We keep turning down lining work in 700 mm pipes because nobody can work inside them. I want a tethered crawler that drives in from the open end and sprays two-component polyurea on the wall as it backs out. It's for our own crews and a few contractors, about 20 a year. It's a premium machine: price matters, but set polyurea in the wrong place costs us more.

It has to work in 700 to 750 mm pipes, in straight runs with slopes up to 5 degrees, dragging about 150 N of umbilical. Driving in, I want at least 5 m/min. Backing out at 1 m/min, it must coat evenly all round; our gun lays a band about 50 mm wide. The pit allows 1.4 m of length, hose loops included, and two people lift it, so aim for 45 kg. It gets hosed down (IP65). The operator needs to see ahead and behind. If someone hits stop, the gun shuts, everything stands still, also on a slope, and the picture stays on.

The umbilical brings 48 V (530 W at most), CAN, video, a stop loop and air at 7 bar. Isocyanate and resin arrive hot at 140 bar, on a JIC -5 and a G1/4 hose end. They must not meet before the gun, and I want to see any leak early. The gun is the automatic one we know: 1.6 kg with fittings, two M6 threads 24 mm apart. It comes off for cleaning every shift and must go back the same way round. We have a normal machine shop with mills, lathes, saws, laser, press brake and welding, plus outside suppliers for castings, mouldings, printing, gears, grinding, heat treatment, rubber, coatings and circuit boards.

---

## What the pipe's curve sets

The tyres touch a 700 mm pipe about 142 mm from its middle. The wall there is 350 − √(350² − 142²) = 30 mm above the invert; the tyre's rounding takes off 1.5. So the wheels stand about 29 mm up, and the pipe's axis is 321 mm above the wheels' contact plane. In a 750 mm pipe it is 349. The spray axis must therefore move.

At 1 m/min and a 50 mm band, the spray must go round at least 20 times a minute. I take 30 rpm, which advances 33 mm a turn.

On a 5° slope a 45 kg crawler needs 45 × 9.81 × sin 5° = 38 N, plus 150 N of umbilical: 188 N.

## Layout

| Choice | Taken | Dropped, and why |
|---|---|---|
| Place of the spray drum | Above the chassis | In line ahead: 732 of chassis + 674 of drum and gun + 94 of hose loops = 1.50 m, too long for the pit |
| Coating all round | Gun revolves endlessly, fed through a rotary union | Gun swings to and fro on wound hoses: it stops at each end, where the coat thickens |
| Height setting | Parallelogram of four links | One swinging arm: from 50° (700 pipe) to 63° (750) it would tilt the drum by 13° |
| Wheel drive | One motor a side, lying lengthwise | Motors across: each is 146 mm long with its shaft, in a channel 114 wide |

The camera stands on a mast behind the drum and looks over it.

## What each axis needs and gets

| Axis | Needs | Has |
|---|---|---|
| Wheels, each side | 94 N × 0.1 m = 9 N·m | 23 N·m, 45 peak |
| Lift, worst at 20° | 14.9 kg × 9.81 × 0.225 cos 20° = 31, links 2: 33 N·m | 1,500 N × 31.6 mm = 47 N·m |
| Spray rotation | 17 to 23 N·m, an estimate: 11 to 17 of seal drag, 6 of gun, arm and hoses | 30 N·m, 45 peak |
| Pan | 0.5 N·m of seal drag | 0.9 N·m |
| Tilt | balance and two small seals, to be tested | 0.5 N·m |

## Pulling the umbilical

A 12 N·m gearmotor turns the rear axle through 2:1 bevel gears, and an 06B chain takes the drive to the front. At peak, 45 N·m on a 27.4 mm sprocket radius pulls 1.64 kN; the chain breaks at 8.9 kN. A needle bearing close behind each pinion takes much of the teeth's sideways load off the gearhead, which still bears their thrust. Each 20 mm axle runs in two 6004 bearings, 33 mm apart.

The limit is grip: 188 N on 441 N of weight needs a friction of 0.43. The wheelbase is 570 mm and the track 248, so skid steering only makes small corrections. Straight pipes allow that.

## Raising the drum

The links are 225 mm long and set the axis from 226 to 366 mm. A self-locking actuator pulls a 35 mm crank under the rear links. The low range is for travel only: the gun sweeps a radius of about 275 mm, so at 226 it would strike the floor. The controller locks the rotation below 49°, where the axis is at 319.

## Two chemicals through one turning joint

Isocyanate runs up the rotor's middle and is sealed on a 20 mm land. On the 35 mm land that resin and air need, each of its seals would drag (35/20)² = 3 times as much. The room behind each seal that holds back a chemical has its own drain tube under the drum, and the hub joint has two tell-tale holes, so leaks show separately. Seals that touch the chemicals are FEPM, the rotary ones with a PTFE face. A matched pair of 40 × 62 mm angular bearings carries the overhung hub and arm.

## Gun and arm

Two clamped hinges set arm and gun by hand. The gun hangs on studs of 10 and 12 mm, so it fits one way round, and two set screws free it. It loads the arm's root with about 1.6 × 9.81 × 0.28 = 4.4 N·m.

## Supply, stop and hoses

A 600 W converter makes 24 V. Opening the stop loop drops two relays: the trigger valve vents, the gun's spring shuts it, and the brakes of wheels and spray arm close. Camera and logic stay live. On the camera's supply the tilt motor would stay live too, so it has its own from behind the relays, over one more way of the slip ring to a separate motor input of the camera module. The inlets keep their different threads, so the umbilical's chemical hoses cannot be swapped. On the crawler itself both lines use G1/4 at the swivel and at the hub, where marks alone would not stop a repair from swapping the hoses. So isocyanate's thread there is left-hand, which fits none of the others; its hollow bolt and hub elbow are made to order. The hose eyes at the swivel are 19 and 35 mm high, so neither can be clamped with the other's bolt. The chemical hoses loop behind the mast to give the lift slack. The camera's cable runs through a slip ring, and mast and drum unplug at the lid.

## Pieces for 20 machines a year

Twenty a year pays for no moulds or dies, so shapes come from plate, bar and tube, and one is printed.

| Pieces | Material | Process and what it asks |
|---|---|---|
| Side plates | 6061 | laser, then mill; one part for both sides; hard-anodised with bores and threads masked, steel wire inserts M4 in the lower edge |
| Links, cradle, hose plates | 304 | laser; cradle bent, link eyes reamed |
| Side cases, cross walls, arm, brackets, camera housing | 6061 | milled, inner corners rounded for the cutter |
| Bearing cups, seal carriers, rims, collar, rear cap | 6061 | turned, main fits in one chucking |
| Axles, spacers, pan wheel | 303 | turned; keyways milled, teeth hobbed |
| Rotor, hub bolt, pivot pins | 420 | turned, hardened; rotor's lands ground |
| Swivel housing, hub, drum shells | 304 | turned, ports milled and drilled, isocyanate's threads milled left-hand |
| Lid, floor, tray, platform, rear cover | 5052 | laser; platform bent |
| Gear covers | PA12 | powder printed |
| Chain tensioners, tilt washer | acetal | milled, turned |
| Bushes, pan pinion | bronze, brass | turned; pinion hobbed |
| Gaskets | NBR, foam | laser |

Motors, actuator, bearings, seals, chains, bevel gears, tyres, fittings, gun, camera module, drives and converter are bought.

## Building and servicing it

1. Press cups and dowels into the side plates; fit the rear axles.
2. Build the motors and the lift drive on their cross walls, then close the chassis between the plates.
3. Add front axles, chains, cases and wheels.
4. Fit the floor with its electronics, plug in the leads, fit the lid.
5. Pin the links to the chassis, then fit tray and cradle. Build the drum on the bench and band it on.
6. Add hub, arm, gun, mast and hoses.

Chains are tensioned from below with the cases shut. Both isocyanate leak rooms are flushed through one elbow after a shift. An M5 port in the lid serves a leak test.

## Check against the brief

| Target | Verdict |
|---|---|
| 700 to 750 mm pipes | Met in height: 319 to 366 against 321 to 349. In a 700 pipe the arm must stay at about 40°; its clearance to the chassis is to be tested |
| 150 N on a 5° slope | Torque met: 460 N rated against 188. Grip to be tested |
| 5 m/min | Met: 60°/s on a 100 mm radius is 6.3 m/min |
| Even coat at 1 m/min | 33 mm a turn under a 50 mm band coats 17 mm of each turn twice. Unless the band thins toward its edges, the turning speed must change; to be tested |
| 1.4 m long | Met: about 1.2 m with the arm straight ahead |
| 45 kg | Missed: about 45.9 kg by estimate, with the whole gun, hoses and leads; to be weighed |
| IP65 | To be tested |
| View ahead and behind | Met: pan 175.9° each way. The turning arm crosses the view ahead while spraying |
| Stop | Gun shuts, every motor loses its power and the picture stays by the circuit; wheel brakes on a slope, and the spray brake with 30 N·m against 6, to be tested |
| 530 W | All peaks take 21.1 A × 24 V = 506 W, so the converter must reach 96 %. Isolated ones seldom do, so the controller must cap the motors' total current; to be tested |
| 140 bar, no mixing, leaks seen | Partly missed: the resin hose runs too close to a pivot pin. Separate paths, threads and drains are there; seal life and drag to be tested. The drains drip under the drum, out of the camera's sight, so a leak there shows only once the crawler is out; whether that is early enough is a question to the buyer |
| Gun 1.6 kg, one way round | Fit met: M6 studs 24 mm apart, 10 and 12 mm thick; hinge grip to be tested |
| Cost | Not costed; parts and hours are still to be priced |

Trade-offs, and what must change:

- Stainless side plates would weigh about 4.9 kg each and bring the crawler to 51.4 kg. In aluminium they weigh 1.7 kg each, which saves 6.4 kg: 51.4 − 6.4 = 45.0 kg. That counts the gun at 1.14 kg instead of 1.6 and leaves out hoses and leads, about 0.4 kg: 45.0 + 0.5 + 0.4 = 45.9 kg. So both drum shells must become 6061 too, which saves about 1.4 kg: 45.9 − 1.4 = 44.5 kg. That is too close to 45 for an estimate, so the crawler must be weighed. The bare rails have a hard coating for it and the often-used edge threads steel inserts, and the tyres need a friction of 0.43 instead of 0.38.
- The tensioner takes up 3 mm on a 1,314 mm chain, so chains are changed early, at 0.2 % of wear; how many hours that gives has to be worked out.
- Near 26° a pivot pin passes the resin hose by only about 3 mm. Rubbed through, it would spray hot resin at 140 bar, so its inlet must move back along the rail, behind the pin's path, and the hose be tested under pressure over the whole lift.
- Without a brake, only friction would hold the spray arm after a stop. The gun pulls it round with up to 1.6 × 9.81 × 0.275 = 4.3 N·m, arm and hoses with about 0.8 × 9.81 × 0.2 = 1.6: 6 N·m. So its motor has a brake that closes when the power drops, like the wheel motors': 0.3 N·m × 100 = 30 N·m at the arm. It makes the drum 24 mm longer and 0.4 kg heavier.
- The 6 mm guard rod beside the drum bends under a light knock and is changed with its plate.

Two open points, not in the model below yet, hold up its release: the drum shells in 6061 and the resin hose's path. The hose's way from the clip on the lid over the rail to the new inlet, clear of the lowered drum, has to be worked out.

design.py (build123d, millimetres) builds the pieces and their assembly, and ends with product, the parts list, where each made piece names the folder of its shop programs. Its other words: bodies: what moves as one, the first standing still; joins: how the copies of a body hold; joints: a tree, each at 0 in the pose drawn; stops: copies that meet at the end of a range; loops: pins that close a linkage; couples: gears, screws, belts and cables; rolls: how it runs on the floor; cables: drawn only; order: each copy with the way it comes from, and how far; show: about six seconds of the product at work; along: threaded on before the wire is fixed; yearly: how many are made in a year; spec: the ratings, loads, sizes and flows of such a product; drives: what moves each axis; tools: tool points with their payload. Part 1 of 5:

FILE: design.py
"""Pipe spray lining crawler: four driven wheels, a link lift, a spray drum with revolving arm, and a pan-tilt camera."""
import math
from collections import namedtuple
from functools import cache

from build123d import *


# ---------------------------------------------------------------- Chassis
TYRE_R = 100
CHAIN_PITCH, SPROCKET_TEETH, CHAIN_RUN = 9.525, 18, 60  # ISO 606 06B-1, pitches between the axles
CHAIN_SLACK = 1.1  # off the centres, for the tensioner to take up
AXLE_X = (CHAIN_RUN * CHAIN_PITCH - CHAIN_SLACK) / 2
HALF_L, HALF_H, NOSE_CHAMFER = 366, 54, 8  # side plates and cases, about the axle line
WALL_IN, PLATE_T, CASE_OUT, CASE_WALL = 57, 8, 93, 3  # from the centre plane
WALL_OUT = WALL_IN + PLATE_T
CASE_RIM, CASE_END, CASE_BOSS_R = 7, 5, 7
CASE_ROW = 43
CASE_SCREWS = [(x, s * CASE_ROW) for x in (-355, -240, -120, 0, 120, 240, 355) for s in (-1, 1)]
CASE_DOWELS = [(x, -CASE_ROW) for x in (-180, 180)]
RAIL_X, RAIL_TOP, RAIL_ROW = (-343, 62), 85, 69  # heights from the axle line
RAIL_HOLES = [52 - 33 * k for k in (0, 1, 2, 3, 4, 5, 6, 8)]
STRAP_X, STRAP_TOP, STRAP_T = (-57, 61), 87, 6  # the drilled plates on the rails
INLET_A, INLET_B = (-250, 39), (-41, 96)  # A stands on the lid, at x and y; B is in the far plate, at x and height
INLET_B_WAY, INLET_SEAT = Vector(-6, -1), (20, 11, 3)  # B's sleeve points so; diameter, width and depth of the seat that keeps B clear of the cradle's passing pin
BOLTED_HOLE = 3  # the far rail's hole whose screw has a nut
TEST_PORT = (-328, -3)  # an M5 air port in the lid, shut by a screw: the housing is tested for leaks by it
ROD_X, ROD_D, ROD_L = 3, 6, 202
BULKHEAD_T, BULKHEAD_ROW = 10, 22
HULL_DOWEL, HULL_DOWEL_OUT = (4, 14), 6.5  # they stand so far out of the side plates and locate walls and ledges
DOWEL_SLOT = (1.5, 0.03)  # the second dowel of a pair lies in a slot, so much longer and wider than it
OIL_HOLE = (AXLE_X - 33, 0)  # behind each front sprocket, shut by a screw
REAR_WALL_X, MID_X, FRONT_X, FRONT_T = -360, -82, 62, 20  # rear faces
FRONT_ROWS, FRONT_SHOULDER, ARCH_R, ARCH_Y = (-42, -24), -14, 21, -35
LID_Y, LID_T, LID_END = 47, 3, 72
TONGUE_HALF = 41  # the lid narrows so that the rear links pass beside it
GASKET_T, GASKET_GAP = 1.5, 1.25  # soft sheet, 40 Shore A
SEAT_Y = LID_Y - GASKET_GAP
FLOOR_T, FLOOR_HALF = 3, 68
FLOOR_Z = TYRE_R - HALF_H - GASKET_GAP - FLOOR_T
PLATE_POCKETS, POCKET_H, POCKET_R, PLATE_WEB = [(-222, -90), (-66, -34), (34, 58)], 70, 8, 3  # take weight out between the bulkheads
LEDGE, LEDGE_SCREWS, LEDGE_DOWELS = 10, (-320, -200, -105), (-295, -165)
LID_SIDE_SCREWS, LID_END_SCREWS, LID_REAR_SCREW = (-338, -264, -190, -143, -92), (-28, 28), 0
HOSE_CLIP, CLIP_REACH, CLIP_T, CLIP_ANGLE = (8, 11.6, 9), 11, 1, 18  # under a lid screw, it keeps the resin hose beside the lowered cradle
FLOOR_SIDE_SCREWS, FLOOR_END_SCREWS = (-340, -270, -205, -145, -92), (-30, 30)
TRAY_X, TRAY_T, TRAY_SIDE_SCREWS = (-68, HALF_L - NOSE_CHAMFER), 2, (-40, 90, 210, 325)
Connector = namedtuple("Connector", "shank flange thread grip length cable")
SIGNAL, HYBRID = Connector(16, 20, 12, 15, 42, 4), Connector(20, 25, 17, 19, 50, 8.5)  # IEC 61076 M12, and an M17 motor connector
MAST_SOCKETS, DRUM_SOCKET, SOCKET_TAIL = [(-294, -24), (-304, -2), (-339, -35)], (-329, 33), 12  # pan, camera and valve, and the spray motor
POWER_AT, DATA_AT, EYE_AT, LIFT_GLAND = (-22, 14), (22, 14), (0, -26), (42, 33)
Module = namedtuple("Module", "size feet")
CONVERTER = Module((94, 38, 22), [(x, y) for x in (-40, 40) for y in (-13, 13)])
SERVO_DRIVE = Module((29, 42, 16), [(0, -16), (0, 16)])
MODULES = [(CONVERTER, -300, -35), *[(SERVO_DRIVE, -328 + 31 * k, 31) for k in range(3)]]  # the drives of spray, right and left motor
BOARD_X, BOARD_SIZE, BOARD_CORNER, BOARD_T, BOARD_LIFT = -152, (132, 96), 3, 1.6, 8
TERMINALS = {"right drive": (-66, -32), "left drive": (-66, -19), "supply": (-66, 0), "spray drive": (-66, 21),  # plugged on the bench
             "data": (44.5, 33.5), "pan": (60, -28), "camera": (60, -9), "lift": (60, 10), "valve": (60, 28)}  # with the fuses in the open bay ahead of the motors
BOARD_HOLES = [(x, y) for x in (-61, 0, 61) for y in (-43, 43)]
PLUG_POLES, PLUG_PITCH, PLUG_PEG = {"right drive": 4, "left drive": 4, "supply": 8, "spray drive": 6}, 4.2, 6.6  # Mini-Fit headers, their pegs so far behind the mouth

# ---------------------------------------------------------------- Wheel drive, stations from the centre plane
AXLE_D, STUB_D, STUB_KEY, COLLAR_D, BEARING_6004 = 20, 17, 5, 25, (20, 27, 42, 12)
INNER_BEARING, SPROCKET_SEAT, OUTER_BEARING, WHEEL_SEAT, AXLE_END = 60, 76.5, 93, 125, 145.5
CUP_D, CUP_FLANGE_D, CUP_END = 50, 58, 71
SPROCKET_L, TOOTH_W, ROLLER_D, CHAIN_H = 15.5, 5.3, 6.35, 8.2
CHAIN_Z = SPROCKET_SEAT + TOOTH_W / 2
CHAIN_R = CHAIN_PITCH / 2 / math.sin(math.pi / SPROCKET_TEETH)
CARRIER_D, CARRIER_FLANGE_D, CARRIER_FLANGE, CARRIER_END, CARRIER_PCD = 52, 76, 102, 122, 64
CARRIER_GROOVES, GROOVE_W, WHEEL_SEAL = (107, 110.8), 2.65, (20, 35, 7)
SPROCKET_KEY, WHEEL_KEY, BEVEL_KEY = 84.5, 135.3, 49  # middles of the DIN 6885 keys
END_FLOAT = 0.1  # of each axle; its shim ring is chosen to give this
GUIDE_SIZE, GUIDE_PLAY, GUIDE_LIFT, GUIDE_TRAVEL, GUIDE_PINS = (60, 26), 0.2, 24, 14, [(-15, -15.5), (15, -15.5)]
GUIDE_T, GUIDE_PIN = CASE_OUT - CASE_WALL - WALL_OUT - 2 * GUIDE_PLAY, (5, 30)
JACKS, JACK_L, JACK_BOSS, CHAIN_PLUG_X = (-22, 22), 25, 29, -70  # from below, two screws raise the tensioner, and a plug lets the slack be felt
GUIDE_TOP = GUIDE_LIFT - CHAIN_R - CHAIN_H / 2
GUIDE_SLOTS = [(x, GUIDE_TOP - GUIDE_SIZE[1] / 2) for x, _ in GUIDE_PINS]
BEVEL_M, BEVEL_TEETH, BEVEL_FACE, MOTOR_Y = 1.5, (20, 40), 10, 28
BEVEL_TOE, BEVEL_SET, PINION_KEY = 39, 51.5, 37
NEEDLE_BEARING, PINION_SHIM, PINION_WASHER = (22, 28, 12), (12.1, 18, 0.5), (4.3, 16, 1.5)  # HK2212; the shim is chosen to set the mesh
NEEDLE_SEAT = NEEDLE_BEARING[1] - 0.035  # R6, as a drawn cup needs in light alloy
MOTOR_FACE, MOTOR_BULKHEAD_T, MOTOR_BULKHEAD_H, MOTOR_DOWELS = 56, 22, (-28, 32), (-10, 10)  # from the rear axle
MOTOR_X = -AXLE_X + MOTOR_FACE
GEAR_COVER_T, WHEEL_ROOM, PINION_ROOM = 2, (63.6, 35.5), (35.2, 16)  # the grease room: diameter and floor round the wheel, and round the pinion
GEAR_FLANGE, GEAR_COVER_SCREW, GEAR_LUG = (3, 28), (22.5, 6), (-39, 10, 8)  # thick and half high; height and station; place, diameter and length
Gearmotor = namedtuple("Gearmotor", "d gear can_d can encoder_d encoder boss pcd shaft reach key key_l key_at")
DRIVE_MOTOR = Gearmotor(52, 60, 45, 36, 40, 16, 32, 42, 12, 34, 4, 20, MOTOR_FACE - PINION_KEY)
SPRAY_MOTOR = Gearmotor(62, 72, 57, 78, 45, 12, 40, 52, 16, 24.5, 5, 18, 14.5)  # its brake takes 24 of the can
BOSS_H, SHAFT_SHOULDER = 4, 5  # of both, from the mounting face

# ---------------------------------------------------------------- Wheels
RIM_R, RIM_SEAT_R, RIM_BACK, RIM_LIP, RIM_FACE = 78, 74, 101, 149, 153
DISH_R, DISH_FLOOR_R, DISH_Z, DISH_FILLET = 68, 58, 131, 3
BOSS_FOOT_R, BOSS_R, BOSS_Z, CAP_R, CAP_Z, CAP_T = 30, 23, 149, 19, 146, 5
TYRE_Z, TREAD_BLOCKS, TREAD_DEPTH, TREAD_RIB = (96, 152), 36, 4, 8
TYRE_GRIP, RIM_FLANGE = 1.6, (77, 3)  # the tyre is stretched over the inner flange and bonded to its rim

# ---------------------------------------------------------------- Lift
PIVOT_X, PIVOT_Z, PIVOT_PITCH = 133, 88, 206
LINK_L, LINK_W, LINK_T, LINK_ANGLE, LIFT_RANGE = 225, 22, 5, 67.5, (20, 75)
TAIL_L, TAIL_ANGLE, CROSS_BAR_D, CROSS_SPIGOT_D = 35, 128, 12, 9  # crank under the rear links
PIN_D, PIN_PLAY, PIN_HEAD, PIN_HEAD_H, PIN_THREAD = 12, 0.1, 22, 6, 15
BUSH_D, BUSH_FLANGE, BUSH_FLANGE_T, BUSH_L = 15, 19, 1, 5.2
LINK_PLAY = 0.3  # at each end of a bush, as the links keep the thickness of their plate
PIN_GRIP = BUSH_FLANGE_T + BUSH_L + 2 * LINK_PLAY
CRADLE_HALF, CRADLE_T, CRADLE_Z, CRADLE_SLOPE, CRADLE_LEG = 42, 3, (5, 287), 25, 71
NOTCHES, NOTCH_W, NOTCH_LEG, NOTCH_HALF = (45, 145, 245), 26, 45, 27
TIES, TIE_D, CRADLE_CORNER = (22, 225), 8, 3
DRAIN_WINDOW = (11, 11)  # length and half width of the cradle's opening round each drain tube
LINK_Y = CRADLE_HALF + LINK_PLAY + BUSH_FLANGE_T
SPACER_Y = LINK_Y + LINK_T + BUSH_FLANGE_T + LINK_PLAY
ACTUATOR_AT, ACTUATOR_RET, ACTUATOR_STROKE = (-46, 80), 155, 50
CLEVIS_W, CLEVIS_H, CLEVIS_GAP, CLEVIS_SCREWS, CLEVIS_PIN_D = 36, 22, 20.4, (-9, 9), 10
UPPER_X = PIVOT_X - LINK_L * math.cos(math.radians(LINK_ANGLE))
UPPER_Z = PIVOT_Z + LINK_L * math.sin(math.radians(LINK_ANGLE))

# ---------------------------------------------------------------- Spray drum, stations from 24 ahead of its shell's rear
DRUM_DROP, DRUM_R, SHELL_R = 61, 48, 45
DRUM_Z = UPPER_Z + DRUM_DROP
MOTOR_SHELL_Z, SWIVEL_SHELL_Z = (-24, 174), (178, 305)
SHELL_ROWS, SHELL_ANGLES = (-16, 166, 296), range(30, 360, 60)
WINDOW_Z, WINDOW_HALF, WINDOW_R = (192, 288), 29, 5.5
BANDS, BAND_W, BAND_T = (37.5, 152.5), 10, 0.7
DRUM_GLAND, GLAND_FLAT_D, GLAND_FLAT_R = (68, -90), 22.5, 46.6  # station and angle, and the gland's flat seat
CAP_BACK, CAP_SPIGOT, CAP_GROOVE, FLANGE_GROOVE = -26, -5, -10, 153
REAR_COVER_D, REAR_COVER_T, REAR_COVER_PCD = 88, 2, 80
MOTOR_PLUG, SERVICE_PLUG, PLUG_R, PLUG_Z, SERVICE_TAIL = (-40, 15), (110, 9), 26.5, (-12, 2), 6  # angle and width of the plugs beside the encoder
FLANGE_Z, FLANGE_WEB, FLANGE_PCD = (150, 182), 158, 77
COUPLING_D, COUPLING_HUB, COUPLING_DISC, COUPLING_DOG = 38, 18, 7, (8, 3)
SWIVEL_R, SWIVEL_BODY, SWIVEL_END = 39, (195, 289), 322
SWIVEL_FLAT, SWIVEL_FLANK, FLAT_Z, COUPLING_ROOM_R = 34, 27, (202, 285), 28  # flats below and at both sides
ROTOR_D, ROTOR_Z, ROTOR_SHOULDER, ROTOR_KEY = 40, (178.5, 337), 288.5, 188.5
TAIL_LAND, MAIN_LAND, BORE_STEP, ROTOR_STEP = 20, 35, 248, 251  # A is sealed on the thin land, B and air on the thick one: 11 to 17 N m of drag at 140 bar
RAMP, LEAD_IN, RELIEF = 20, 0.9, (3.2, 0.4)  # ramps lead the seals onto each land, and over the reliefs that the cross holes lie in
BEARING_6903, BEARING_71908 = (17, 21.2, 30, 7), (40, 47, 62, 12)
NOSE_NIP, NOSE_SHIM, NOSE_FLOAT = 0.02, (40.1, 50, 1), 0.03  # the collar clamps the matched pair's outer rings; the shim is chosen to leave so much to the hub
COLLAR_GAP = 0.6  # to the housing and to the shell, so that the collar bears on the rings alone, whatever their width
REAR_BEARING, FRONT_BEARINGS = 199, [SWIVEL_END + NOSE_NIP - k * BEARING_71908[3] for k in (2, 1)]
PORT_A, PORT_DRAIN, PORT_B, PORT_AIR, FAR_PORTS = 221, 240, 261, 279, -28
CHAMBER, CHAMBER_A, SEAL_W, SEAL_DEPTH, SEAL_OFF = (4, 3), 225, 3.2, 3.75, 3  # each chamber has a seal so far to either side
BARRIER_SEALS = [209.2, 243.5]  # keep A's leaks from the tail bearing and from B's
DRAINS = [(213.5, 216.15), (233.7, 242.5), (BORE_STEP, ROTOR_STEP), (269, 271.65)]  # the room behind each loaded seal drains downward by itself
DRAIN_Z, DRAIN_D, NOSE_DRAIN = [start + 1.3 for start, _ in DRAINS], 2.5, (293, 4)  # the nose bearings' room is open ahead of the cradle
TUBE_D, TUBE_L, TUBE_THREAD, TUBE_BORE, FLUSH_R = 8, 32, 6, 3, 22  # the drain tubes, and the gallery that flushes both of A's rooms
COLLAR_R, COLLAR_END, COLLAR_PCD, HUB_SEAL = 62, 331, 79, (50, 62, 7)
HUB_R, HUB_END, HUB_PORTS, HUB_SLOT_R = 35, 372, 350, 28
HUB_A, HUB_B, HUB_AIR, HUB_DOWEL, PASSAGE_R = 170, -125, -40, 110, 14  # angles from the arm
HUB_PLUG, HUB_LEVER = (346, 42), (362, 65)
BOLT_HEAD, BOLT_TIP, BOLT_PILOT, BOLT_GROOVE = (34, 11), 313, 354, 355.5
STEM_D, STEM_SEATS, STEM_RINGS = 13, (330, 341, 345.5), (332.5, 342.2)  # the bolt's stem carries A across the hub's joint, with a ring in the rotor and one in the hub
A_WEEP, B_WEEP, NOSE_RING = (339.6, 138), (335.4, -85), 327  # station and angle of the joint's two tell-tale holes, and the ring that keeps it from the bearings
SPIN_ANGLE = -25

# ---------------------------------------------------------------- Arm and gun
ROOT_X, ROOT_R, ARM_L, ARM_ANGLE, GUN_ANGLE = 360, 77, 200, 40, -60
LAP_R, ARM_HALF, LAP_PLAY = 12, 11, 0.1
ROOT_SCREWS, ROOT_SCREW_T, ROOT_SEAT_R = (-6, 6), 6, 50
TIP_STOP, GUN_EAR = 135, 150  # directions of the stop faces in the gun hinge
BLOCK_U, BLOCK_V, BLOCK_HALF = (51, 98), -17, 20
GUN_STUDS, GUN_AXIS, NEEDLE_LIFT = (62, 86), 36, 6
STUD_DS, STUD_L, STUD_TIP, STUD_NECK, STUD_NECK_R = (10, 12), 22, -8.5, 11, 4  # the gun comes off for cleaning by two set screws, and goes back one way only

# ---------------------------------------------------------------- Camera mast
POSTS, POST_W, POST_T, POST_ROWS, POST_TOP_ROWS = (-331, -276), 20, 6, (63, 77), (316, 306)
PLATFORM_X, PLATFORM_Z, PLATFORM_T, PLATFORM_DROP = (-360, -232), 438, 3, 40
PLATFORM_HALF = WALL_OUT + POST_T + PLATFORM_T
POST_L = PLATFORM_Z - 2 * PLATFORM_T - TYRE_R - HALF_H - 1
PAN_X, PAN_R, FOOT_T, FOOT_HALF, BLOCK_TOP = -292, 60, 3, 68, 23  # heights from the top of the block's foot
PAN_Z = PLATFORM_Z + FOOT_T
FOOT_SCREWS = [(x, y) for x in (-40, 40) for y in (-64, 64)]
PAN_SPIGOT_R, PAN_SCREW_R, DECK, PAN_BOSS, PAN_SEAM = 51, 55, (21, 28), 12, 35
PAN_TEETH, GEAR_Z, PAN_MOTOR_ANGLE, BEARING_6802 = (22, 44), (29, 34), 120, (15, 17.9, 24, 5)  # module 1
GEAR_ROOM_R, SKIRT, SKIRT_GROOVE = 49, (45.7, 48.7, 30), (31.5, 2, 47.67)  # a soft, greased O-ring in the turntable's skirt; it drags 0.5 N m
STOP_R, STOP_ANGLE, STOP_D, STOP_SEAT = 42.5, 135, 3, 5  # a pin under the turntable meets one on the deck
PAN_CENTRES = sum(PAN_TEETH) / 2
TABLE_UNDER, TABLE_FLOOR, TABLE_TOP, TABLE_SCREW_R = 42, 53, 56, 11
TROUGH, TROUGH_R, TROUGH_Z = (80, 53), 6.5, 46  # lets the camera tilt fully
UPRIGHT_Y, UPRIGHT_T, UPRIGHT_W, UPRIGHT_TOP, UPRIGHT_SCREWS, UPRIGHT_CHAMFER = 27, 14, (58, 32), 12, (-16, 16), 2
TILT_Z, TILT_ANGLE, CABLE_HOLE_Z = 104, 4, 62
CAMERA_HALF, CAMERA_Z, CAMERA_CORNER, CAMERA_WALL, CAMERA_END, CAMERA_SEAM = (57, 25), (-20, 19), 1.5, 4, 8, -3
SHIELD_H, SHIELD_HALF, SHIELD_END, WINDOW_D, WINDOW_T = 4, 22, 52, 28, 2.5
BEZEL, TILT_WASHER = (33, 0.6), (6.2, 30, 1.8)
LAMP_POCKET, LAMP_RING, LENS_COLLAR, LAMP_LEAD = (25, 3.6), (16.2, 24.6, 2.4), (13, 16, 5), 10.3  # the lamps lie close behind the glass, and a black collar keeps their light from the lens
COVER_T, COVER_SCREWS, MODULE_SCREWS = 3, [(x, y) for x in (-53, 53) for y in (-15, 15)], [(29, -9), (29, 9)]
WORM_HOLES, WORM_SHAFT = [(x, y) for x in (-17, 7) for y in (-8, 8)], 18
CABLE_SLEEVE = (4, 6.4)  # seals the camera's cable in the hollow shafts
SLIP_RING, SLIP_FLANGE, SLIP_PCD, SLIP_SLOT = (22, 26), (44, 2.4), 35, (3, 2)  # under the platform; a slot in the spindle's end turns it
VALVE_AT, VALVE_SCREWS, PAN_LEAD = (-300, 42), (-17.5, 17.5), (-14, -33)

# ---------------------------------------------------------------- Standard sizes
PITCH = {3: 0.5, 4: 0.7, 5: 0.8, 6: 1, 8: 1.25, 10: 1.5}
CLEAR = {3: 3.4, 4: 4.5, 5: 5.5, 6: 6.6, 8: 9}
SINK = {3: 6.9, 4: 9.2, 5: 11.4, 6: 13.6}  # for ISO 10642 heads
WASHERS = {6: (6.4, 12, 1.6)}  # ISO 7089
CLINCH_NUT, STANDOFF_THREAD = (5.4, 0.9, 7.9, 2), 4.5  # shank and body of a self-clinching nut M4; thread of a blind standoff M3
E_CLIP = (8, 16, 1)  # DIN 6799
G14, G18 = (13.157, 1.337), (9.728, 0.907)  # ISO 228 G1/4 and G1/8
PORT_THREAD, SPOT_FACE = 12, (21.5, 1.8)  # ISO 1179 port G1/4
BONDED_SEALS = {3: (3.6, 7.5, 1), 5: (5.7, 10, 1), 6: (6.7, 11, 1), 8: (8.7, 14, 1), G14: (13.74, 20.57, 2)}
PANEL_PLAY, GLAND_THREAD, GLAND_NUT, SOCKET_NUT = 0.25, 6, (16, 19, 2.8), (20, 24, 3)  # brass glands and lock nuts, pitch 1.5
PRESS = 0.02  # seats of dowels and bearing rings are so much under size
KEYWAY = {4: (2.5, 1.8), 5: (3, 2.3), 6: (3.5, 2.8)}  # DIN 6885 depths in shaft and hub
X, Y, Z = Vector(1, 0, 0), Vector(0, 1, 0), Vector(0, 0, 1)
LOW = (Align.CENTER, Align.CENTER, Align.MIN)


# ================================================================ Sketches and holes
def polar(r, angle, z=0):
    return Vector(r * math.cos(math.radians(angle)), r * math.sin(math.radians(angle)), z)


def frame(origin, z_dir, x_dir=None):
    return Plane(origin=origin, x_dir=x_dir, z_dir=z_dir).location


def outline(points, plane=Plane.XY):
    """A polygon. A third number at a corner chamfers it, or rounds it if negative."""
    with BuildSketch(plane) as sketch:
        with BuildLine():
            Polyline(*[p[:2] for p in points], close=True)
        make_face()
        for u, v, size in (p for p in points if len(p) > 2):
            corner = sketch.vertices().sort_by_distance((u, v, 0))[0]
            chamfer(corner, size) if size > 0 else fillet(corner, -size)
    return sketch.sketch


def half_section(points):
    """The (radius, z) outline of a turned piece."""
    return outline(points, Plane.XZ)


def groove(r, z, width, floor):
    return [(r, z), (floor, z), (floor, z + width), (r, z + width)]


def slab(x0, x1, y0, y1, z0, z1, mode=Mode.ADD):
    with Locations(((x0 + x1) / 2, (y0 + y1) / 2, (z0 + z1) / 2)):
        Box(abs(x1 - x0), abs(y1 - y0), abs(z1 - z0), mode=mode)


def rod(a, b, d, mode=Mode.ADD):
    with Locations(frame(a, Vector(b) - Vector(a))):
        Cylinder(d / 2, (Vector(b) - Vector(a)).length, align=LOW, mode=mode)


def prism(a, b, flats, sides=6, mode=Mode.ADD):
    with BuildSketch(Plane(origin=a, z_dir=Vector(b) - Vector(a))) as section:
        RegularPolygon(flats / 2, sides, major_radius=False, rotation=45 * (sides == 4))
    extrude(section.sketch, (Vector(b) - Vector(a)).length, mode=mode)


# kind: "through", "blind" (ends in the drill's point) or "flat"; pitch: tapped; sink: countersink's diameter
Hole = namedtuple("Hole", "at way d depth kind pitch sink ream")


def holes(points, way, d, depth, kind="through", pitch=0, sink=0, ream=False):
    return [Hole(Vector(p), Vector(way), d, depth, kind, pitch, sink, ream) for p in points]


def clearance(points, way, size, depth, sunk=False):
    return holes(points, way, CLEAR[size], depth, sink=SINK[size] * sunk)


def tapped(points, way, size, depth, kind="blind"):
    d, pitch = size if isinstance(size, tuple) else (size, PITCH[size])
    return holes(points, way, d, depth, kind, pitch)


def radial(r, angles, z, maker, *sizes, **more):
    return [h for a in angles for h in maker([polar(r, a, z)], polar(-1, a), *sizes, **more)]


def level(points, z):
    return [(x, y, z) for x, y in points]


def ring_of(diameter, angles, z):
    return [polar(diameter / 2, a, z) for a in angles]


def drill_of(hole):
    """Diameter of the hole's drill, and the depth of its full diameter."""
    if hole.pitch:
        return round((hole.d - hole.pitch) * 10 + 0.01) / 10, hole.depth + 1.6 * hole.pitch * (hole.kind != "through")
    if hole.ream:
        return round(round(hole.d, 1) - (0.25 if hole.d > 13 else 0.2), 2), hole.depth + 0.6 * (hole.kind == "blind")
    return hole.d, hole.depth


def drill(table):
    """Cuts a table of holes from the piece being built."""
    cutters = []
    for hole in table:
        r, (d, deep) = hole.d / 2, drill_of(hole)
        mouth = [(hole.sink / 2, 0), (r, hole.sink / 2 - r)] if hole.sink else [(r, 0)]
        end = [(0, hole.depth)]
        if hole.kind != "through":
            end = [(d / 2, hole.depth), (d / 2, deep)] * (d < hole.d) + [(0, deep + 0.3 * d * (hole.kind == "blind"))]
        section = half_section([(0, 0), *mouth, (r, hole.depth), *end]).face()
        cutters.append(Solid.revolve(section, 360, Axis.Z).moved(frame(hole.at, hole.way)))
    add(cutters, mode=Mode.SUBTRACT)


def dowel_slot(seat, along):
    """The mouth of a dowel's seat, drawn out along the line to the other dowel."""
    with BuildSketch(Plane(origin=seat.at, x_dir=along, z_dir=seat.way)) as slot:
        SlotOverall(*[seat.d + more for more in DOWEL_SLOT])
    return slot.sketch


def keyseat(d, width, length, z):
    """A closed DIN 6885 keyway on the +y side of a shaft."""
    with BuildSketch(Plane(origin=(0, d / 2 - KEYWAY[width][0], z), x_dir=Z, z_dir=Y)) as seat:
        SlotOverall(length, width)
    extrude(seat.sketch, width, mode=Mode.SUBTRACT)


def keyway(d, width, z0, z1):
    """A DIN 6885 keyway through a hub, on its +y side."""
    slab(-width / 2, width / 2, 0, d / 2 + KEYWAY[width][1], z0, z1, Mode.SUBTRACT)


def half_tooth(module, teeth, r, backlash):
    """Half the angle that a 20 degree involute tooth spans at radius r."""
    base = module * teeth / 2 * math.cos(math.radians(20))
    involute = lambda a: math.tan(a) - a
    return (math.pi / 2 - backlash / module) / teeth + involute(math.radians(20)) - involute(math.acos(min(base / r, 1)))


def spur_gaps(teeth):
    """The gaps of a module 1 wheel with a tooth on +x."""
    radii = [teeth / 2 + h for h in (-1.25, -0.6, 0, 0.55, 1.1)]
    flank = [(r, 180 / teeth - math.degrees(half_tooth(1, teeth, r, 0.08))) for r in radii]
    with BuildSketch() as gap:
        with BuildLine():
            sides = [[polar(r, way * a) for r, a in flank] for way in (1, -1)]
            for side in sides:
                Line(side[0], side[1])
                Spline(*side[1:])
            Line(sides[0][0], sides[1][0])
            Line(sides[0][-1], sides[1][-1])
        make_face()
    return [gap.face().rotate(Axis.Z, (k + 0.5) * 360 / teeth) for k in range(teeth)]


def bevel_teeth(teeth, mate, apex, phase):
    """The rim of a straight bevel gear, from toe to heel, as (radius, z), and its gaps."""
    cone, length = math.atan2(teeth, mate), BEVEL_M * math.hypot(teeth, mate) / 2
    back = length * math.tan(cone)
    point = lambda out, across=0, k=1: Vector(k * (length * math.sin(cone) + out * math.cos(cone)), k * across, apex + k * (length * math.cos(cone) - out * math.sin(cone)))
    virtual = 2 * back / BEVEL_M
    flank = [(r, math.pi / virtual - half_tooth(BEVEL_M, virtual, r, 0.12)) for r in (back + BEVEL_M * h for h in (-1.25, -0.6, 0, 0.6, 1.3))]
    shape = [(r * math.cos(a) - back, way * r * math.sin(a)) for way in (1, -1) for r, a in flank[::way]]
    gap = Solid.make_loft([Wire.make_polygon([point(u, v, k) for u, v in shape]) for k in (0.6, 1.1)], True)
    toe = 1 - BEVEL_FACE / length
    rim = [point(-1.6 * BEVEL_M, 0, toe), point(BEVEL_M, 0, toe), point(BEVEL_M), point(-2 * BEVEL_M)]
    return [(p.X, p.Z) for p in rim], [gap.rotate(Axis.Z, (k + phase) * 360 / teeth) for k in range(teeth)]


# ================================================================ Chassis
SIDES = (-1, 1)
QUARTERS = (45, 135, 225, 315)
AXLES = [(-AXLE_X, 0), (AXLE_X, 0)]
LOWER_PIVOTS = [(PIVOT_X + k * PIVOT_PITCH, PIVOT_Z - TYRE_R) for k in (0, 1)]
END_WALLS, MOTOR_WALL = (REAR_WALL_X + BULKHEAD_T / 2, MID_X + BULKHEAD_T / 2), MOTOR_X - MOTOR_BULKHEAD_T / 2
BULKHEAD_SCREWS = [(x, s * BULKHEAD_ROW) for x in (*END_WALLS, MOTOR_WALL) for s in SIDES] + [(FRONT_X + FRONT_T / 2, y) for y in FRONT_ROWS]
LEDGE_Y = SEAT_Y - LEDGE / 2
HULL_DOWELS = [(x, 0) for x in END_WALLS] + [(MOTOR_WALL, y) for y in MOTOR_DOWELS] + [(x, LEDGE_Y) for x in LEDGE_DOWELS] + [(GEAR_LUG[0] - AXLE_X, 0)]
POST_FEET = [(x, y) for x in POSTS for y in POST_ROWS]
RAIL_SCREWS = [(x, RAIL_ROW) for x in RAIL_HOLES]
SIDE_PLATE_OUTLINE = [(-HALF_L, -HALF_H), (HALF_L, -HALF_H, NOSE_CHAMFER), (HALF_L, HALF_H, -2), (RAIL_X[1], HALF_H), (RAIL_X[1], RAIL_TOP, -2), (RAIL_X[0], RAIL_TOP, -2), (RAIL_X[0], HALF_H), (-HALF_L, HALF_H, -2)]
SIDE_PLATE_HOLES = (
    tapped(level(CASE_SCREWS + [OIL_HOLE], PLATE_T), -Z, 5, PLATE_T, "through")
    + tapped(level([(x, LEDGE_Y) for x in LEDGE_SCREWS], PLATE_T), -Z, 4, PLATE_T, "through")
    + tapped(level(RAIL_SCREWS + POST_FEET, PLATE_T), -Z, 6, PLATE_T, "through")
    + tapped(level(LOWER_PIVOTS, PLATE_T), -Z, 8, PLATE_T, "through")
    + clearance(level(BULKHEAD_SCREWS, PLATE_T), -Z, 5, PLATE_T)
    + holes(level(CASE_DOWELS + GUIDE_PINS, PLATE_T), -Z, 5 - PRESS, PLATE_T, ream=True)
    + holes(level(HULL_DOWELS, PLATE_T), -Z, HULL_DOWEL[0] - PRESS, PLATE_T, ream=True)
    + tapped([(x, -HALF_H, PLATE_T / 2) for x in FLOOR_SIDE_SCREWS + TRAY_SIDE_SCREWS], Y, 4, 9.5))


def plate_pocket(x0, x1):
    with BuildSketch(Plane(origin=((x0 + x1) / 2, 0, PLATE_WEB))) as pocket:
        RectangleRounded(x1 - x0, POCKET_H, POCKET_R)
    return pocket.sketch


def make_side_plate():
    with BuildPart() as plate:
        extrude(outline(SIDE_PLATE_OUTLINE), PLATE_T, dir=Z)
        with Locations(*AXLES):
            Cylinder(CUP_D / 2, PLATE_T, align=LOW, mode=Mode.SUBTRACT)
        for ends in PLATE_POCKETS:
            extrude(plate_pocket(*ends), PLATE_T, mode=Mode.SUBTRACT)
        drill(SIDE_PLATE_HOLES)
    return plate.part


CASE_FLOOR = CASE_OUT - CASE_WALL
CARRIER_SCREWS = [Vector(axle) + p for axle in AXLES for p in ring_of(CARRIER_PCD, QUARTERS, CASE_FLOOR)]
CASE_COUNTERBORES = holes(level(CASE_SCREWS, CASE_OUT), -Z, 9.5, 5.5, "flat")
CASE_DOWEL_HOLE, CASE_DOWEL_SLOT = holes(level(CASE_DOWELS, WALL_OUT), Z, 5, 9, "blind", ream=True)
SIDE_CASE_HOLES = (clearance(level(CASE_SCREWS, WALL_OUT), Z, 5, CASE_OUT - WALL_OUT) + clearance(CARRIER_SCREWS, Z, 4, CASE_WALL)
                   + [CASE_DOWEL_HOLE] + CASE_COUNTERBORES)
CASE_MIDDLE, CHAIN_PLUG = (WALL_OUT + CASE_OUT) / 2, (16, 1.5)
JACK_HOLES = tapped([(x, -HALF_H, CASE_MIDDLE) for x in JACKS], Y, 8, HALF_H - CASE_ROW + CASE_BOSS_R, "through")
CHAIN_PLUG_HOLE = tapped([(CHAIN_PLUG_X, -HALF_H, CASE_MIDDLE)], Y, CHAIN_PLUG, CASE_RIM, "through")


def chain_room():  # with a boss at each screw and dowel
    end, wall, boss, r = HALF_L - CASE_END, HALF_H - CASE_RIM, CASE_ROW - CASE_BOSS_R, -5.5
    corner = CASE_SCREWS[-1][0] - CASE_BOSS_R

    def edge(s):
        bosses = sorted(x for x, y in CASE_SCREWS + CASE_DOWELS if y * s > 0 and abs(x) < AXLE_X)
        tops = [JACK_BOSS if (x, s) == (0, -1) else 4 for x in bosses]
        middle = [p for x, w in zip(bosses, tops) for p in ((x - w - 11, wall, r), (x - w, boss, -4), (x + w, boss, -4), (x + w + 11, wall, r))]
        left = [(-end, boss, r), (-corner, boss, -4), (-corner + 11, wall, r)]
        return [(x, s * y, k) for x, y, k in left + middle + [(-x, y, k) for x, y, k in left[::-1]]]
    return outline(edge(-1) + edge(1)[::-1], Plane.XY.offset(WALL_OUT))


def make_side_case():
    with BuildPart() as case:
        extrude(outline([(-HALF_L, -HALF_H, NOSE_CHAMFER), (HALF_L, -HALF_H, NOSE_CHAMFER), (HALF_L, HALF_H, -2), (-HALF_L, HALF_H, -2)], Plane.XY.offset(WALL_OUT)), CASE_OUT - WALL_OUT, dir=Z)
        extrude(chain_room(), CASE_FLOOR - WALL_OUT, dir=Z, mode=Mode.SUBTRACT)
        with Locations(*level(AXLES, CASE_FLOOR)):
            Cylinder(CUP_D / 2, CASE_WALL, align=LOW, mode=Mode.SUBTRACT)
        extrude(dowel_slot(CASE_DOWEL_SLOT, X), CASE_DOWEL_SLOT.depth, mode=Mode.SUBTRACT)
        drill(SIDE_CASE_HOLES + JACK_HOLES + CHAIN_PLUG_HOLE)
    return case.part


def edge_threads(rows, thickness=BULKHEAD_T):
    return [h for s in SIDES for h in tapped([(s * WALL_IN, y, thickness / 2) for y in rows], -s * X, 5, 10)]


def edge_dowels(rows, thickness=BULKHEAD_T):
    return [h for s in SIDES for h in holes([(s * WALL_IN, y, thickness / 2) for y in rows], -s * X, HULL_DOWEL[0], HULL_DOWEL_OUT + 1, "blind", ream=True)]


WALL_OUTLINE = [(-WALL_IN, -HALF_H), (WALL_IN, -HALF_H), (WALL_IN, SEAT_Y), (-WALL_IN, SEAT_Y)]
WALL_THREADS = (edge_threads((-BULKHEAD_ROW, BULKHEAD_ROW)) + edge_dowels([0]) + tapped([(x, SEAT_Y, BULKHEAD_T / 2) for x in LID_END_SCREWS], -Y, 4, 8.5)
                + tapped([(x, -HALF_H, BULKHEAD_T / 2) for x in FLOOR_END_SCREWS], Y, 4, 9.5))
REAR_WALL_HOLES = (WALL_THREADS + tapped([(LID_REAR_SCREW, SEAT_Y, BULKHEAD_T / 2)], -Y, 4, 8.5)
                   + [h for at, size in ((POWER_AT, (20, 1.5)), (DATA_AT, (16, 1.5)), (EYE_AT, 10)) for h in tapped(level([at], BULKHEAD_T), -Z, size, BULKHEAD_T, "through")])
CLEVIS_BOLTS = [(x, ACTUATOR_AT[1] - TYRE_R) for x in CLEVIS_SCREWS]
MID_BULKHEAD_HOLES = WALL_THREADS + clearance(level(CLEVIS_BOLTS, BULKHEAD_T), -Z, 6, BULKHEAD_T) + tapped(level([LIFT_GLAND], BULKHEAD_T), -Z, (12, 1.5), BULKHEAD_T, "through")
MOTOR_SCREWS = [Vector(s * MOTOR_Y, 0) + p for s in SIDES for p in ring_of(DRIVE_MOTOR.pcd, QUARTERS, 0)]
MOTOR_COUNTERBORES, MOTOR_PILOT = holes(MOTOR_SCREWS, Z, 9.5, 5.5, "flat"), MOTOR_BULKHEAD_T - BOSS_H - 0.5
MOTOR_DOWEL_HOLES, MOTOR_DOWEL_SLOTS = (edge_dowels([y], MOTOR_BULKHEAD_T) for y in MOTOR_DOWELS)
MOTOR_BULKHEAD_HOLES = (edge_threads((-BULKHEAD_ROW, BULKHEAD_ROW), MOTOR_BULKHEAD_T) + MOTOR_DOWEL_HOLES
                        + clearance([p + Z * MOTOR_BULKHEAD_T for p in MOTOR_SCREWS], -Z, 5, MOTOR_BULKHEAD_T) + MOTOR_COUNTERBORES
                        + tapped([(s * GEAR_COVER_SCREW[1], k * GEAR_COVER_SCREW[0], 0) for s in SIDES for k in SIDES], Z, 3, 8.5))
TONGUE_SCREW_X = (FRONT_X + LID_END) / 2
FRONT_BULKHEAD_HOLES = edge_threads(FRONT_ROWS, FRONT_T) + tapped([(x, LID_Y, TONGUE_SCREW_X - FRONT_X) for x in LID_END_SCREWS], -Y, 4, 10)


def make_rear_wall():
    with BuildPart() as wall:
        extrude(outline(WALL_OUTLINE), BULKHEAD_T, dir=Z)
        drill(REAR_WALL_HOLES)
    return wall.part


def make_mid_bulkhead():  # closes the dry housing and takes the lift's thrust
    with BuildPart() as wall:
        extrude(outline(WALL_OUTLINE), BULKHEAD_T, dir=Z)
        drill(MID_BULKHEAD_HOLES)
    return wall.part


def make_motor_bulkhead():
    with BuildPart() as wall:
        slab(-WALL_IN, WALL_IN, *MOTOR_BULKHEAD_H, 0, MOTOR_BULKHEAD_T)
        with GridLocations(2 * MOTOR_Y, 0, 2, 1):
            Cylinder(NEEDLE_SEAT / 2, MOTOR_BULKHEAD_T, align=LOW, mode=Mode.SUBTRACT)
            with Locations((0, 0, MOTOR_PILOT)):
                Cylinder(DRIVE_MOTOR.boss / 2, MOTOR_BULKHEAD_T, align=LOW, mode=Mode.SUBTRACT)
        for seat in MOTOR_DOWEL_SLOTS:
            extrude(dowel_slot(seat, Y), seat.depth, mode=Mode.SUBTRACT)
        drill(MOTOR_BULKHEAD_HOLES)
    return wall.part


def make_front_bulkhead():
    half = [(WALL_IN, -HALF_H), (WALL_IN, FRONT_SHOULDER), (TONGUE_HALF, FRONT_SHOULDER, -5.5), (TONGUE_HALF, LID_Y)]
    with BuildPart() as wall:
        extrude(outline(half + [(-p[0], *p[1:]) for p in half[::-1]]), FRONT_T, dir=Z)
        with BuildSketch():  # arch over the actuator
            with Locations((0, ARCH_Y - ARCH_R)):
                SlotCenterToCenter(2 * ARCH_R, 2 * ARCH_R, rotation=90)
        extrude(amount=FRONT_T, mode=Mode.SUBTRACT)
        drill(FRONT_BULKHEAD_HOLES)
    return wall.part


LEDGE_X = (REAR_WALL_X + BULKHEAD_T, MID_X)
LEDGE_DOWEL_HOLE, LEDGE_DOWEL_SLOT = holes([(x, -LEDGE / 2, 0) for x in LEDGE_DOWELS], Y, HULL_DOWEL[0], LEDGE, ream=True)
LEDGE_HOLES = (clearance([(x, -LEDGE / 2, 0) for x in LEDGE_SCREWS], Y, 4, LEDGE) + [LEDGE_DOWEL_HOLE]
               + tapped([(x, 0, LEDGE / 2) for x in LID_SIDE_SCREWS], -Z, 4, LEDGE, "through"))


def make_ledge():
    with BuildPart() as ledge:
        slab(*LEDGE_X, -LEDGE / 2, LEDGE / 2, -LEDGE / 2, LEDGE / 2)
        extrude(dowel_slot(LEDGE_DOWEL_SLOT, X), LEDGE, mode=Mode.SUBTRACT)
        drill(LEDGE_HOLES)
    return ledge.part


LID_HALF, BOX_END = WALL_IN - 0.2, MID_X + BULKHEAD_T
LID_SCREWS = [(x, s * (WALL_IN - LEDGE / 2)) for x in LID_SIDE_SCREWS for s in SIDES] + [(x, y) for x in END_WALLS for y in LID_END_SCREWS] + [(END_WALLS[0], LID_REAR_SCREW)]
TONGUE_SCREWS = [(TONGUE_SCREW_X, y) for y in LID_END_SCREWS]
CLIP_SCREW = (LID_SIDE_SCREWS[2], WALL_IN - LEDGE / 2)
PLAIN_LID_SCREWS = [at for at in LID_SCREWS + TONGUE_SCREWS if at != CLIP_SCREW]
FLOOR_SCREWS = [(x, s * (WALL_IN + PLATE_T / 2)) for x in FLOOR_SIDE_SCREWS for s in SIDES] + [(x, y) for x in END_WALLS for y in FLOOR_END_SCREWS]
MODULE_FEET = [(x + u, y + v) for kind, x, y in MODULES for u, v in kind.feet]
STANDOFFS = [(BOARD_X + x, y) for x, y in BOARD_HOLES]
FLOOR_OUTLINE = [(x, y, -4) for x, y in ((REAR_WALL_X - 2, -FLOOR_HALF), (BOX_END + 2, -FLOOR_HALF), (BOX_END + 2, FLOOR_HALF), (REAR_WALL_X - 2, FLOOR_HALF))]
LID_DRILLED = tapped(level([TEST_PORT], LID_T), -Z, 5, LID_T, "through")


def make_lid():
    half = [(REAR_WALL_X, LID_HALF, -1), (BOX_END, LID_HALF, -1), (BOX_END, TONGUE_HALF, -2), (LID_END, TONGUE_HALF, -2)]
    with BuildPart() as lid:
        extrude(outline(half + [(x, -y, r) for x, y, r in half[::-1]]), LID_T, dir=Z)
        drill(clearance(level(LID_SCREWS + TONGUE_SCREWS, 0), Z, 4, LID_T) + holes(level([INLET_A], 0), Z, 8 + PANEL_PLAY, LID_T) + LID_DRILLED)
        drill(holes(level(MAST_SOCKETS, 0), Z, SIGNAL.shank + PANEL_PLAY, LID_T) + holes(level([DRUM_SOCKET], 0), Z, HYBRID.shank + PANEL_PLAY, LID_T))
    return lid.part


def make_lid_gasket():
    with BuildPart() as gasket:
        slab(REAR_WALL_X, BOX_END, -WALL_IN, WALL_IN, 0, GASKET_T)
        slab(*LEDGE_X, LEDGE - WALL_IN, WALL_IN - LEDGE, 0, GASKET_T, Mode.SUBTRACT)
        drill(clearance(level(LID_SCREWS, 0), Z, 4, GASKET_T))
    return gasket.part


def make_floor():  # heat sink of the drives
    with BuildPart() as floor:
        extrude(outline(FLOOR_OUTLINE), FLOOR_T, dir=Z)
        drill(clearance(level(FLOOR_SCREWS, 0), Z, 4, FLOOR_T) + clearance(level(MODULE_FEET, 0), Z, 3, FLOOR_T) + FLOOR_HOLES)
    return floor.part


FLOOR_HOLES = holes(level(STANDOFFS, 0), Z, 4.2, FLOOR_T)


def make_floor_gasket():
    with BuildPart() as gasket:
        extrude(outline(FLOOR_OUTLINE), GASKET_T, dir=Z)
        slab(*LEDGE_X, -WALL_IN + 1, WALL_IN - 1, 0, GASKET_T, Mode.SUBTRACT)
        drill(clearance(level(FLOOR_SCREWS, 0), Z, 4, GASKET_T))
    return gasket.part


TRAY_SCREWS = [(x, s * (WALL_IN + PLATE_T / 2)) for x in TRAY_SIDE_SCREWS for s in SIDES]


def make_tray():  # floor of the open channel
    with BuildPart() as tray:
        with BuildSketch():
            with Locations((sum(TRAY_X) / 2, 0)):
                RectangleRounded(TRAY_X[1] - TRAY_X[0], 2 * FLOOR_HALF, 4)
            with Locations(*[(PIVOT_X - 5, s * (LINK_Y + LINK_T / 2)) for s in SIDES]):  # drains, in which the crank swings
                SlotOverall(70, LINK_T + 3, mode=Mode.SUBTRACT)
            with Locations((PIVOT_X - 38, 0)):
                SlotOverall(150, 28, mode=Mode.SUBTRACT)
        extrude(amount=TRAY_T)
        drill(clearance(level(TRAY_SCREWS, 0), Z, 4, TRAY_T))
    return tray.part

STRAP_SCREWS = RAIL_SCREWS[:4]
INLET_PLATE_HOLES = holes(level([INLET_B], STRAP_T), -Z, 13.5, STRAP_T)  # for a bulkhead fitting G1/4


def make_rod_plate():
    with BuildPart() as plate:
        extrude(outline([(STRAP_X[0], HALF_H), (STRAP_X[1], HALF_H), (STRAP_X[1], STRAP_TOP, -2), (STRAP_X[0], STRAP_TOP, -2)]), STRAP_T, dir=Z)
        drill(clearance(level(STRAP_SCREWS, 0), Z, 6, STRAP_T))
    return plate.part


def inlet_seat():
    d, width, depth = INLET_SEAT
    with BuildSketch(Plane(origin=(*INLET_B, STRAP_T - depth), x_dir=INLET_B_WAY, z_dir=Z)) as seat:
        Circle(d / 2)
        SlotCenterPoint((d / 2, 0), (d, 0), width)
    return seat.sketch


def make_inlet_plate():
    lug, top = 2 * INLET_B[0] - STRAP_X[0], INLET_B[1] + 13
    with BuildPart() as plate:
        extrude(outline([(STRAP_X[0], HALF_H), (STRAP_X[1], HALF_H), (STRAP_X[1], STRAP_TOP, -2), (lug, STRAP_TOP, -4), (lug, top, -12), (STRAP_X[0], top, -12)]), STRAP_T, dir=Z)
        extrude(inlet_seat(), STRAP_T, mode=Mode.SUBTRACT)
        drill(clearance(level(STRAP_SCREWS, 0), Z, 6, STRAP_T) + INLET_PLATE_HOLES)
    return plate.part


GUARD_ROD = [(0, 0), (ROD_D / 2, 0, 0.8), (ROD_D / 2, ROD_L, -2.5), (0, ROD_L)]


def make_guard_rod():  # carries no load; 15 N at its tip strains it to 0.6 of yield, so it is changed with its plate
    with BuildPart() as bar:
        revolve(half_section(GUARD_ROD), Axis.Z)
    return bar.part


def plug_pegs(poles):
    """A header of four poles has one peg in its middle, a wider one two at its outer pins."""
    return [s * (poles / 2 - 1) * PLUG_PITCH / 2 for s in SIDES] if poles > 4 else [0]


def make_controller_board():
    with BuildPart() as board:
        with BuildSketch():
            RectangleRounded(*BOARD_SIZE, BOARD_CORNER)
            with Locations(*BOARD_HOLES):
                Circle(1.6, mode=Mode.SUBTRACT)
            with Locations(*[Vector(TERMINALS[name]) + (PLUG_PEG, y) for name, poles in PLUG_POLES.items() for y in plug_pegs(poles)]):
                Circle(1.5, mode=Mode.SUBTRACT)
        extrude(amount=BOARD_T)
    return board.part


# ================================================================ Axles and wheels
SEAT_R = BEARING_6004[2] / 2 + 0.01  # 42 H7: the chain case slides off its bearings
CUP_OUTSIDE = [(CUP_D / 2 + 0.02, WALL_IN, 0.5), (CUP_D / 2 + 0.02, WALL_OUT), (CUP_FLANGE_D / 2, WALL_OUT), (CUP_FLANGE_D / 2, CUP_END, 0.5), (SEAT_R, CUP_END, 0.5), (SEAT_R, INNER_BEARING)]
FRONT_CUP = [(0, WALL_IN), *CUP_OUTSIDE, (17, INNER_BEARING), (17, INNER_BEARING - 1), (0, INNER_BEARING - 1)]
REAR_CUP = [(17, WALL_IN), *CUP_OUTSIDE, (17, INNER_BEARING)]


def make_front_cup():
    with BuildPart() as cup:
        revolve(half_section(FRONT_CUP), Axis.Z)
    return cup.part


def make_rear_cup():
    with BuildPart() as cup:
        revolve(half_section(REAR_CUP), Axis.Z)
    return cup.part


def axle_section(start):
    seat, shoulder, stub = AXLE_D / 2 + 0.005, INNER_BEARING + BEARING_6004[3], STUB_D / 2 - 0.01  # 20 k6
    return [(0, start), (seat, start, 0.6), (seat, shoulder), (COLLAR_D / 2, shoulder), (COLLAR_D / 2, SPROCKET_SEAT), (seat, SPROCKET_SEAT), (seat, WHEEL_SEAT, 0.3), (stub, WHEEL_SEAT), (stub, AXLE_END, 0.5), (0, AXLE_END)]


AXLE_HOLES = tapped([(0, 0, AXLE_END)], -Z, 6, 13)
FRONT_KEYSEATS = [(AXLE_D, 6, 14, SPROCKET_KEY), (STUB_D, STUB_KEY, 18, WHEEL_KEY)]
REAR_KEYSEATS = FRONT_KEYSEATS + [(AXLE_D, 6, 14, BEVEL_KEY)]


def axle(start, seats):
    with BuildPart() as shaft:
        revolve(half_section(axle_section(start)), Axis.Z)
        for seat in seats:
            keyseat(*seat)
        drill(AXLE_HOLES)
    return shaft.part


def make_front_axle():
    return axle(INNER_BEARING, FRONT_KEYSEATS)


def make_rear_axle():
    return axle(BEVEL_TOE, REAR_KEYSEATS)


CARRIER_SHOULDER, CARRIER_BORE_R, WHEEL_SEAL_Z = OUTER_BEARING + BEARING_6004[3] + END_FLOAT, AXLE_D / 2 + 0.15, CARRIER_END - WHEEL_SEAL[2] - 0.5
CARRIER_GROOVE_R = AXLE_D / 2 + 1.65
SEAL_CARRIER = [(SEAT_R, CARRIER_SHOULDER), (17, CARRIER_SHOULDER), (17, CARRIER_SHOULDER + 0.8), (CARRIER_BORE_R, CARRIER_SHOULDER + 0.8),
                *[p for z in CARRIER_GROOVES for p in groove(CARRIER_BORE_R, z, GROOVE_W, CARRIER_GROOVE_R)],
                (CARRIER_BORE_R, WHEEL_SEAL_Z), (WHEEL_SEAL[1] / 2, WHEEL_SEAL_Z), (WHEEL_SEAL[1] / 2, CARRIER_END, 0.5), (CARRIER_D / 2, CARRIER_END, 1), (CARRIER_D / 2, CARRIER_FLANGE),
                (CARRIER_FLANGE_D / 2, CARRIER_FLANGE, 0.5), (CARRIER_FLANGE_D / 2, CASE_OUT), (CUP_D / 2 - 0.02, CASE_OUT), (CUP_D / 2 - 0.02, CASE_FLOOR, 0.5), (SEAT_R, CASE_FLOOR, 0.5)]
SEAL_CARRIER_HOLES = tapped(ring_of(CARRIER_PCD, QUARTERS, CASE_OUT), Z, 4, CARRIER_FLANGE - CASE_OUT, "through")


def make_seal_carrier():
    with BuildPart() as carrier:
        revolve(half_section(SEAL_CARRIER), Axis.Z)
        drill(SEAL_CARRIER_HOLES)
    return carrier.part


RIM_WELL = (RIM_BACK + RIM_FLANGE[1], RIM_LIP - RIM_BACK - RIM_FLANGE[1], RIM_SEAT_R)
RIM_BLANK = [(STUB_D / 2, WHEEL_SEAT, 0.3), (RIM_SEAT_R - 6, WHEEL_SEAT, -4), (RIM_SEAT_R - 4, RIM_BACK), (RIM_FLANGE[0], RIM_BACK, 1), *groove(RIM_FLANGE[0], *RIM_WELL)[:3], (RIM_R, RIM_LIP), (RIM_R, RIM_FACE, -1.5),
             (BOSS_R + 4, RIM_FACE), (BOSS_R + 4 - RIM_FACE + BOSS_Z, BOSS_Z), (CAP_R + 0.2, BOSS_Z, 0.5), (CAP_R + 0.2, CAP_Z), (STUB_D / 2, CAP_Z)]
RIM_DISH = [(DISH_R, RIM_FACE), (DISH_FLOOR_R, DISH_Z, -DISH_FILLET), (BOSS_FOOT_R, DISH_Z, -DISH_FILLET), (BOSS_R, BOSS_Z), (BOSS_R, RIM_FACE)]


def make_rim():
    with BuildPart() as rim:
        revolve(half_section(RIM_BLANK), Axis.Z)
        revolve(half_section(RIM_DISH), Axis.Z, mode=Mode.SUBTRACT)
        keyway(STUB_D, STUB_KEY, WHEEL_SEAT, CAP_Z)
    return rim.part


CAP_TOP = CAP_Z + CAP_T
WHEEL_CAP = [(CLEAR[6] / 2, CAP_Z), (CAP_R, CAP_Z, 0.3), (CAP_R, CAP_TOP - 0.8, -1), (13.8, CAP_TOP - 0.8), (13, CAP_TOP), (SINK[6] / 2, CAP_TOP), (CLEAR[6] / 2, CAP_TOP - (SINK[6] - CLEAR[6]) / 2)]


def make_wheel_cap():
    with BuildPart() as cap:
        revolve(half_section(WHEEL_CAP), Axis.Z)
    return cap.part


def make_chain_tensioner():  # slides on two pins between plate and case, and lifts the lower run by 22 to 36, which takes up 3 mm of chain
    w, low = GUIDE_SIZE[0] / 2, GUIDE_TOP - GUIDE_SIZE[1]
    with BuildPart() as shoe:
        extrude(outline([(-w, low, -3), (w, low, -3), (w, GUIDE_TOP, -12), (-w, GUIDE_TOP, -12)]), GUIDE_T, dir=Z)
        with BuildSketch():
            with Locations(*GUIDE_SLOTS):
                SlotCenterToCenter(GUIDE_TRAVEL, GUIDE_PIN[0] + 0.3, rotation=90)
        extrude(amount=GUIDE_T, mode=Mode.SUBTRACT)
    return shoe.part


# A gear cover lies about its axle: z from the centre plane, x toward the motor
GEAR_FACE = MOTOR_FACE - MOTOR_BULKHEAD_T
GEAR_COVER_HOLES = clearance([(GEAR_FACE - GEAR_FLANGE[0], s * GEAR_COVER_SCREW[0], GEAR_COVER_SCREW[1]) for s in SIDES], X, 3, GEAR_FLANGE[0])


def gear_room(wall, mode):
    rod((0, 0, WHEEL_ROOM[1] - wall), (0, 0, WALL_IN), WHEEL_ROOM[0] + 2 * wall, mode)
    rod((PINION_ROOM[1] - wall, 0, MOTOR_Y), (GEAR_FACE, 0, MOTOR_Y), PINION_ROOM[0] + 2 * wall, mode)


def make_gear_cover():  # shuts a bevel stage and its bearing cup off from the leads and drives; packed with grease, screwed to the bulkhead and dowelled to the side plate
    (thick, half), (lug_x, lug_d, lug_l) = GEAR_FLANGE, GEAR_LUG
    with BuildPart() as cover:
        gear_room(GEAR_COVER_T, Mode.ADD)
        slab(GEAR_FACE - thick, GEAR_FACE, -half, half, 1, WALL_IN)
        with BuildSketch(Plane.XY.offset(WALL_IN)):
            SlotCenterPoint((lug_x + lug_d / 2, 0), (lug_x, 0), lug_d)
        extrude(amount=-lug_l)
        gear_room(0, Mode.SUBTRACT)
        drill(GEAR_COVER_HOLES + holes([(lug_x, 0, WALL_IN)], -Z, HULL_DOWEL[0] + 0.2, lug_l, sink=5.6))
    return cover.part


# ================================================================ Lift
TAIL = polar(TAIL_L, TAIL_ANGLE)
LINK_HOLES = holes([(0, 0, LINK_T), (LINK_L, 0, LINK_T)], -Z, BUSH_D, LINK_T, ream=True)
REAR_LINK_HOLES = LINK_HOLES + holes([TAIL + Z * LINK_T], -Z, CROSS_SPIGOT_D, LINK_T, ream=True)


def make_front_link():
    with BuildPart() as link:
        with BuildSketch():
            SlotCenterPoint((LINK_L / 2, 0), (LINK_L, 0), LINK_W)
        extrude(amount=LINK_T)
        drill(LINK_HOLES)
    return link.part


def make_rear_link():
    with BuildPart() as link:
        with BuildSketch() as plan:
            SlotCenterPoint((LINK_L / 2, 0), (LINK_L, 0), LINK_W)
            SlotCenterPoint(TAIL / 2, TAIL, LINK_W)
            fillet(plan.vertices().sort_by_distance(polar(LINK_W / 2, TAIL_ANGLE / 2))[0], 20)
        extrude(amount=LINK_T)
        drill(REAR_LINK_HOLES)
    return link.part


PIVOT_BUSH = [(PIN_D / 2, -BUSH_FLANGE_T, 0.3), (BUSH_FLANGE / 2, -BUSH_FLANGE_T), (BUSH_FLANGE / 2, 0), (BUSH_D / 2 + 0.02, 0), (BUSH_D / 2 + 0.02, BUSH_L, 0.3), (PIN_D / 2, BUSH_L)]
PIVOT_SPACER = [(4.1, SPACER_Y), (10, SPACER_Y, 0.4), (10, WALL_IN, 0.4), (4.1, WALL_IN)]
PIN_TIP, PIN_RELIEF = -PIN_GRIP - PIN_THREAD, (-PIN_GRIP - 2, 2, 3.15)
PIVOT_PIN = [(0, PIN_TIP), (4, PIN_TIP, 0.9), *groove(4, *PIN_RELIEF)[:3], ((PIN_D - PIN_PLAY) / 2, -PIN_GRIP), ((PIN_D - PIN_PLAY) / 2, 0), (PIN_HEAD / 2, 0), (PIN_HEAD / 2, PIN_HEAD_H, -5), (0, PIN_HEAD_H)]
PIN_SOCKET = (6, 4)  # across flats, deep
PIVOT_PIN_HOLES = holes([(0, 0, PIN_HEAD_H)], -Z, 6.2, 5.5, "blind")
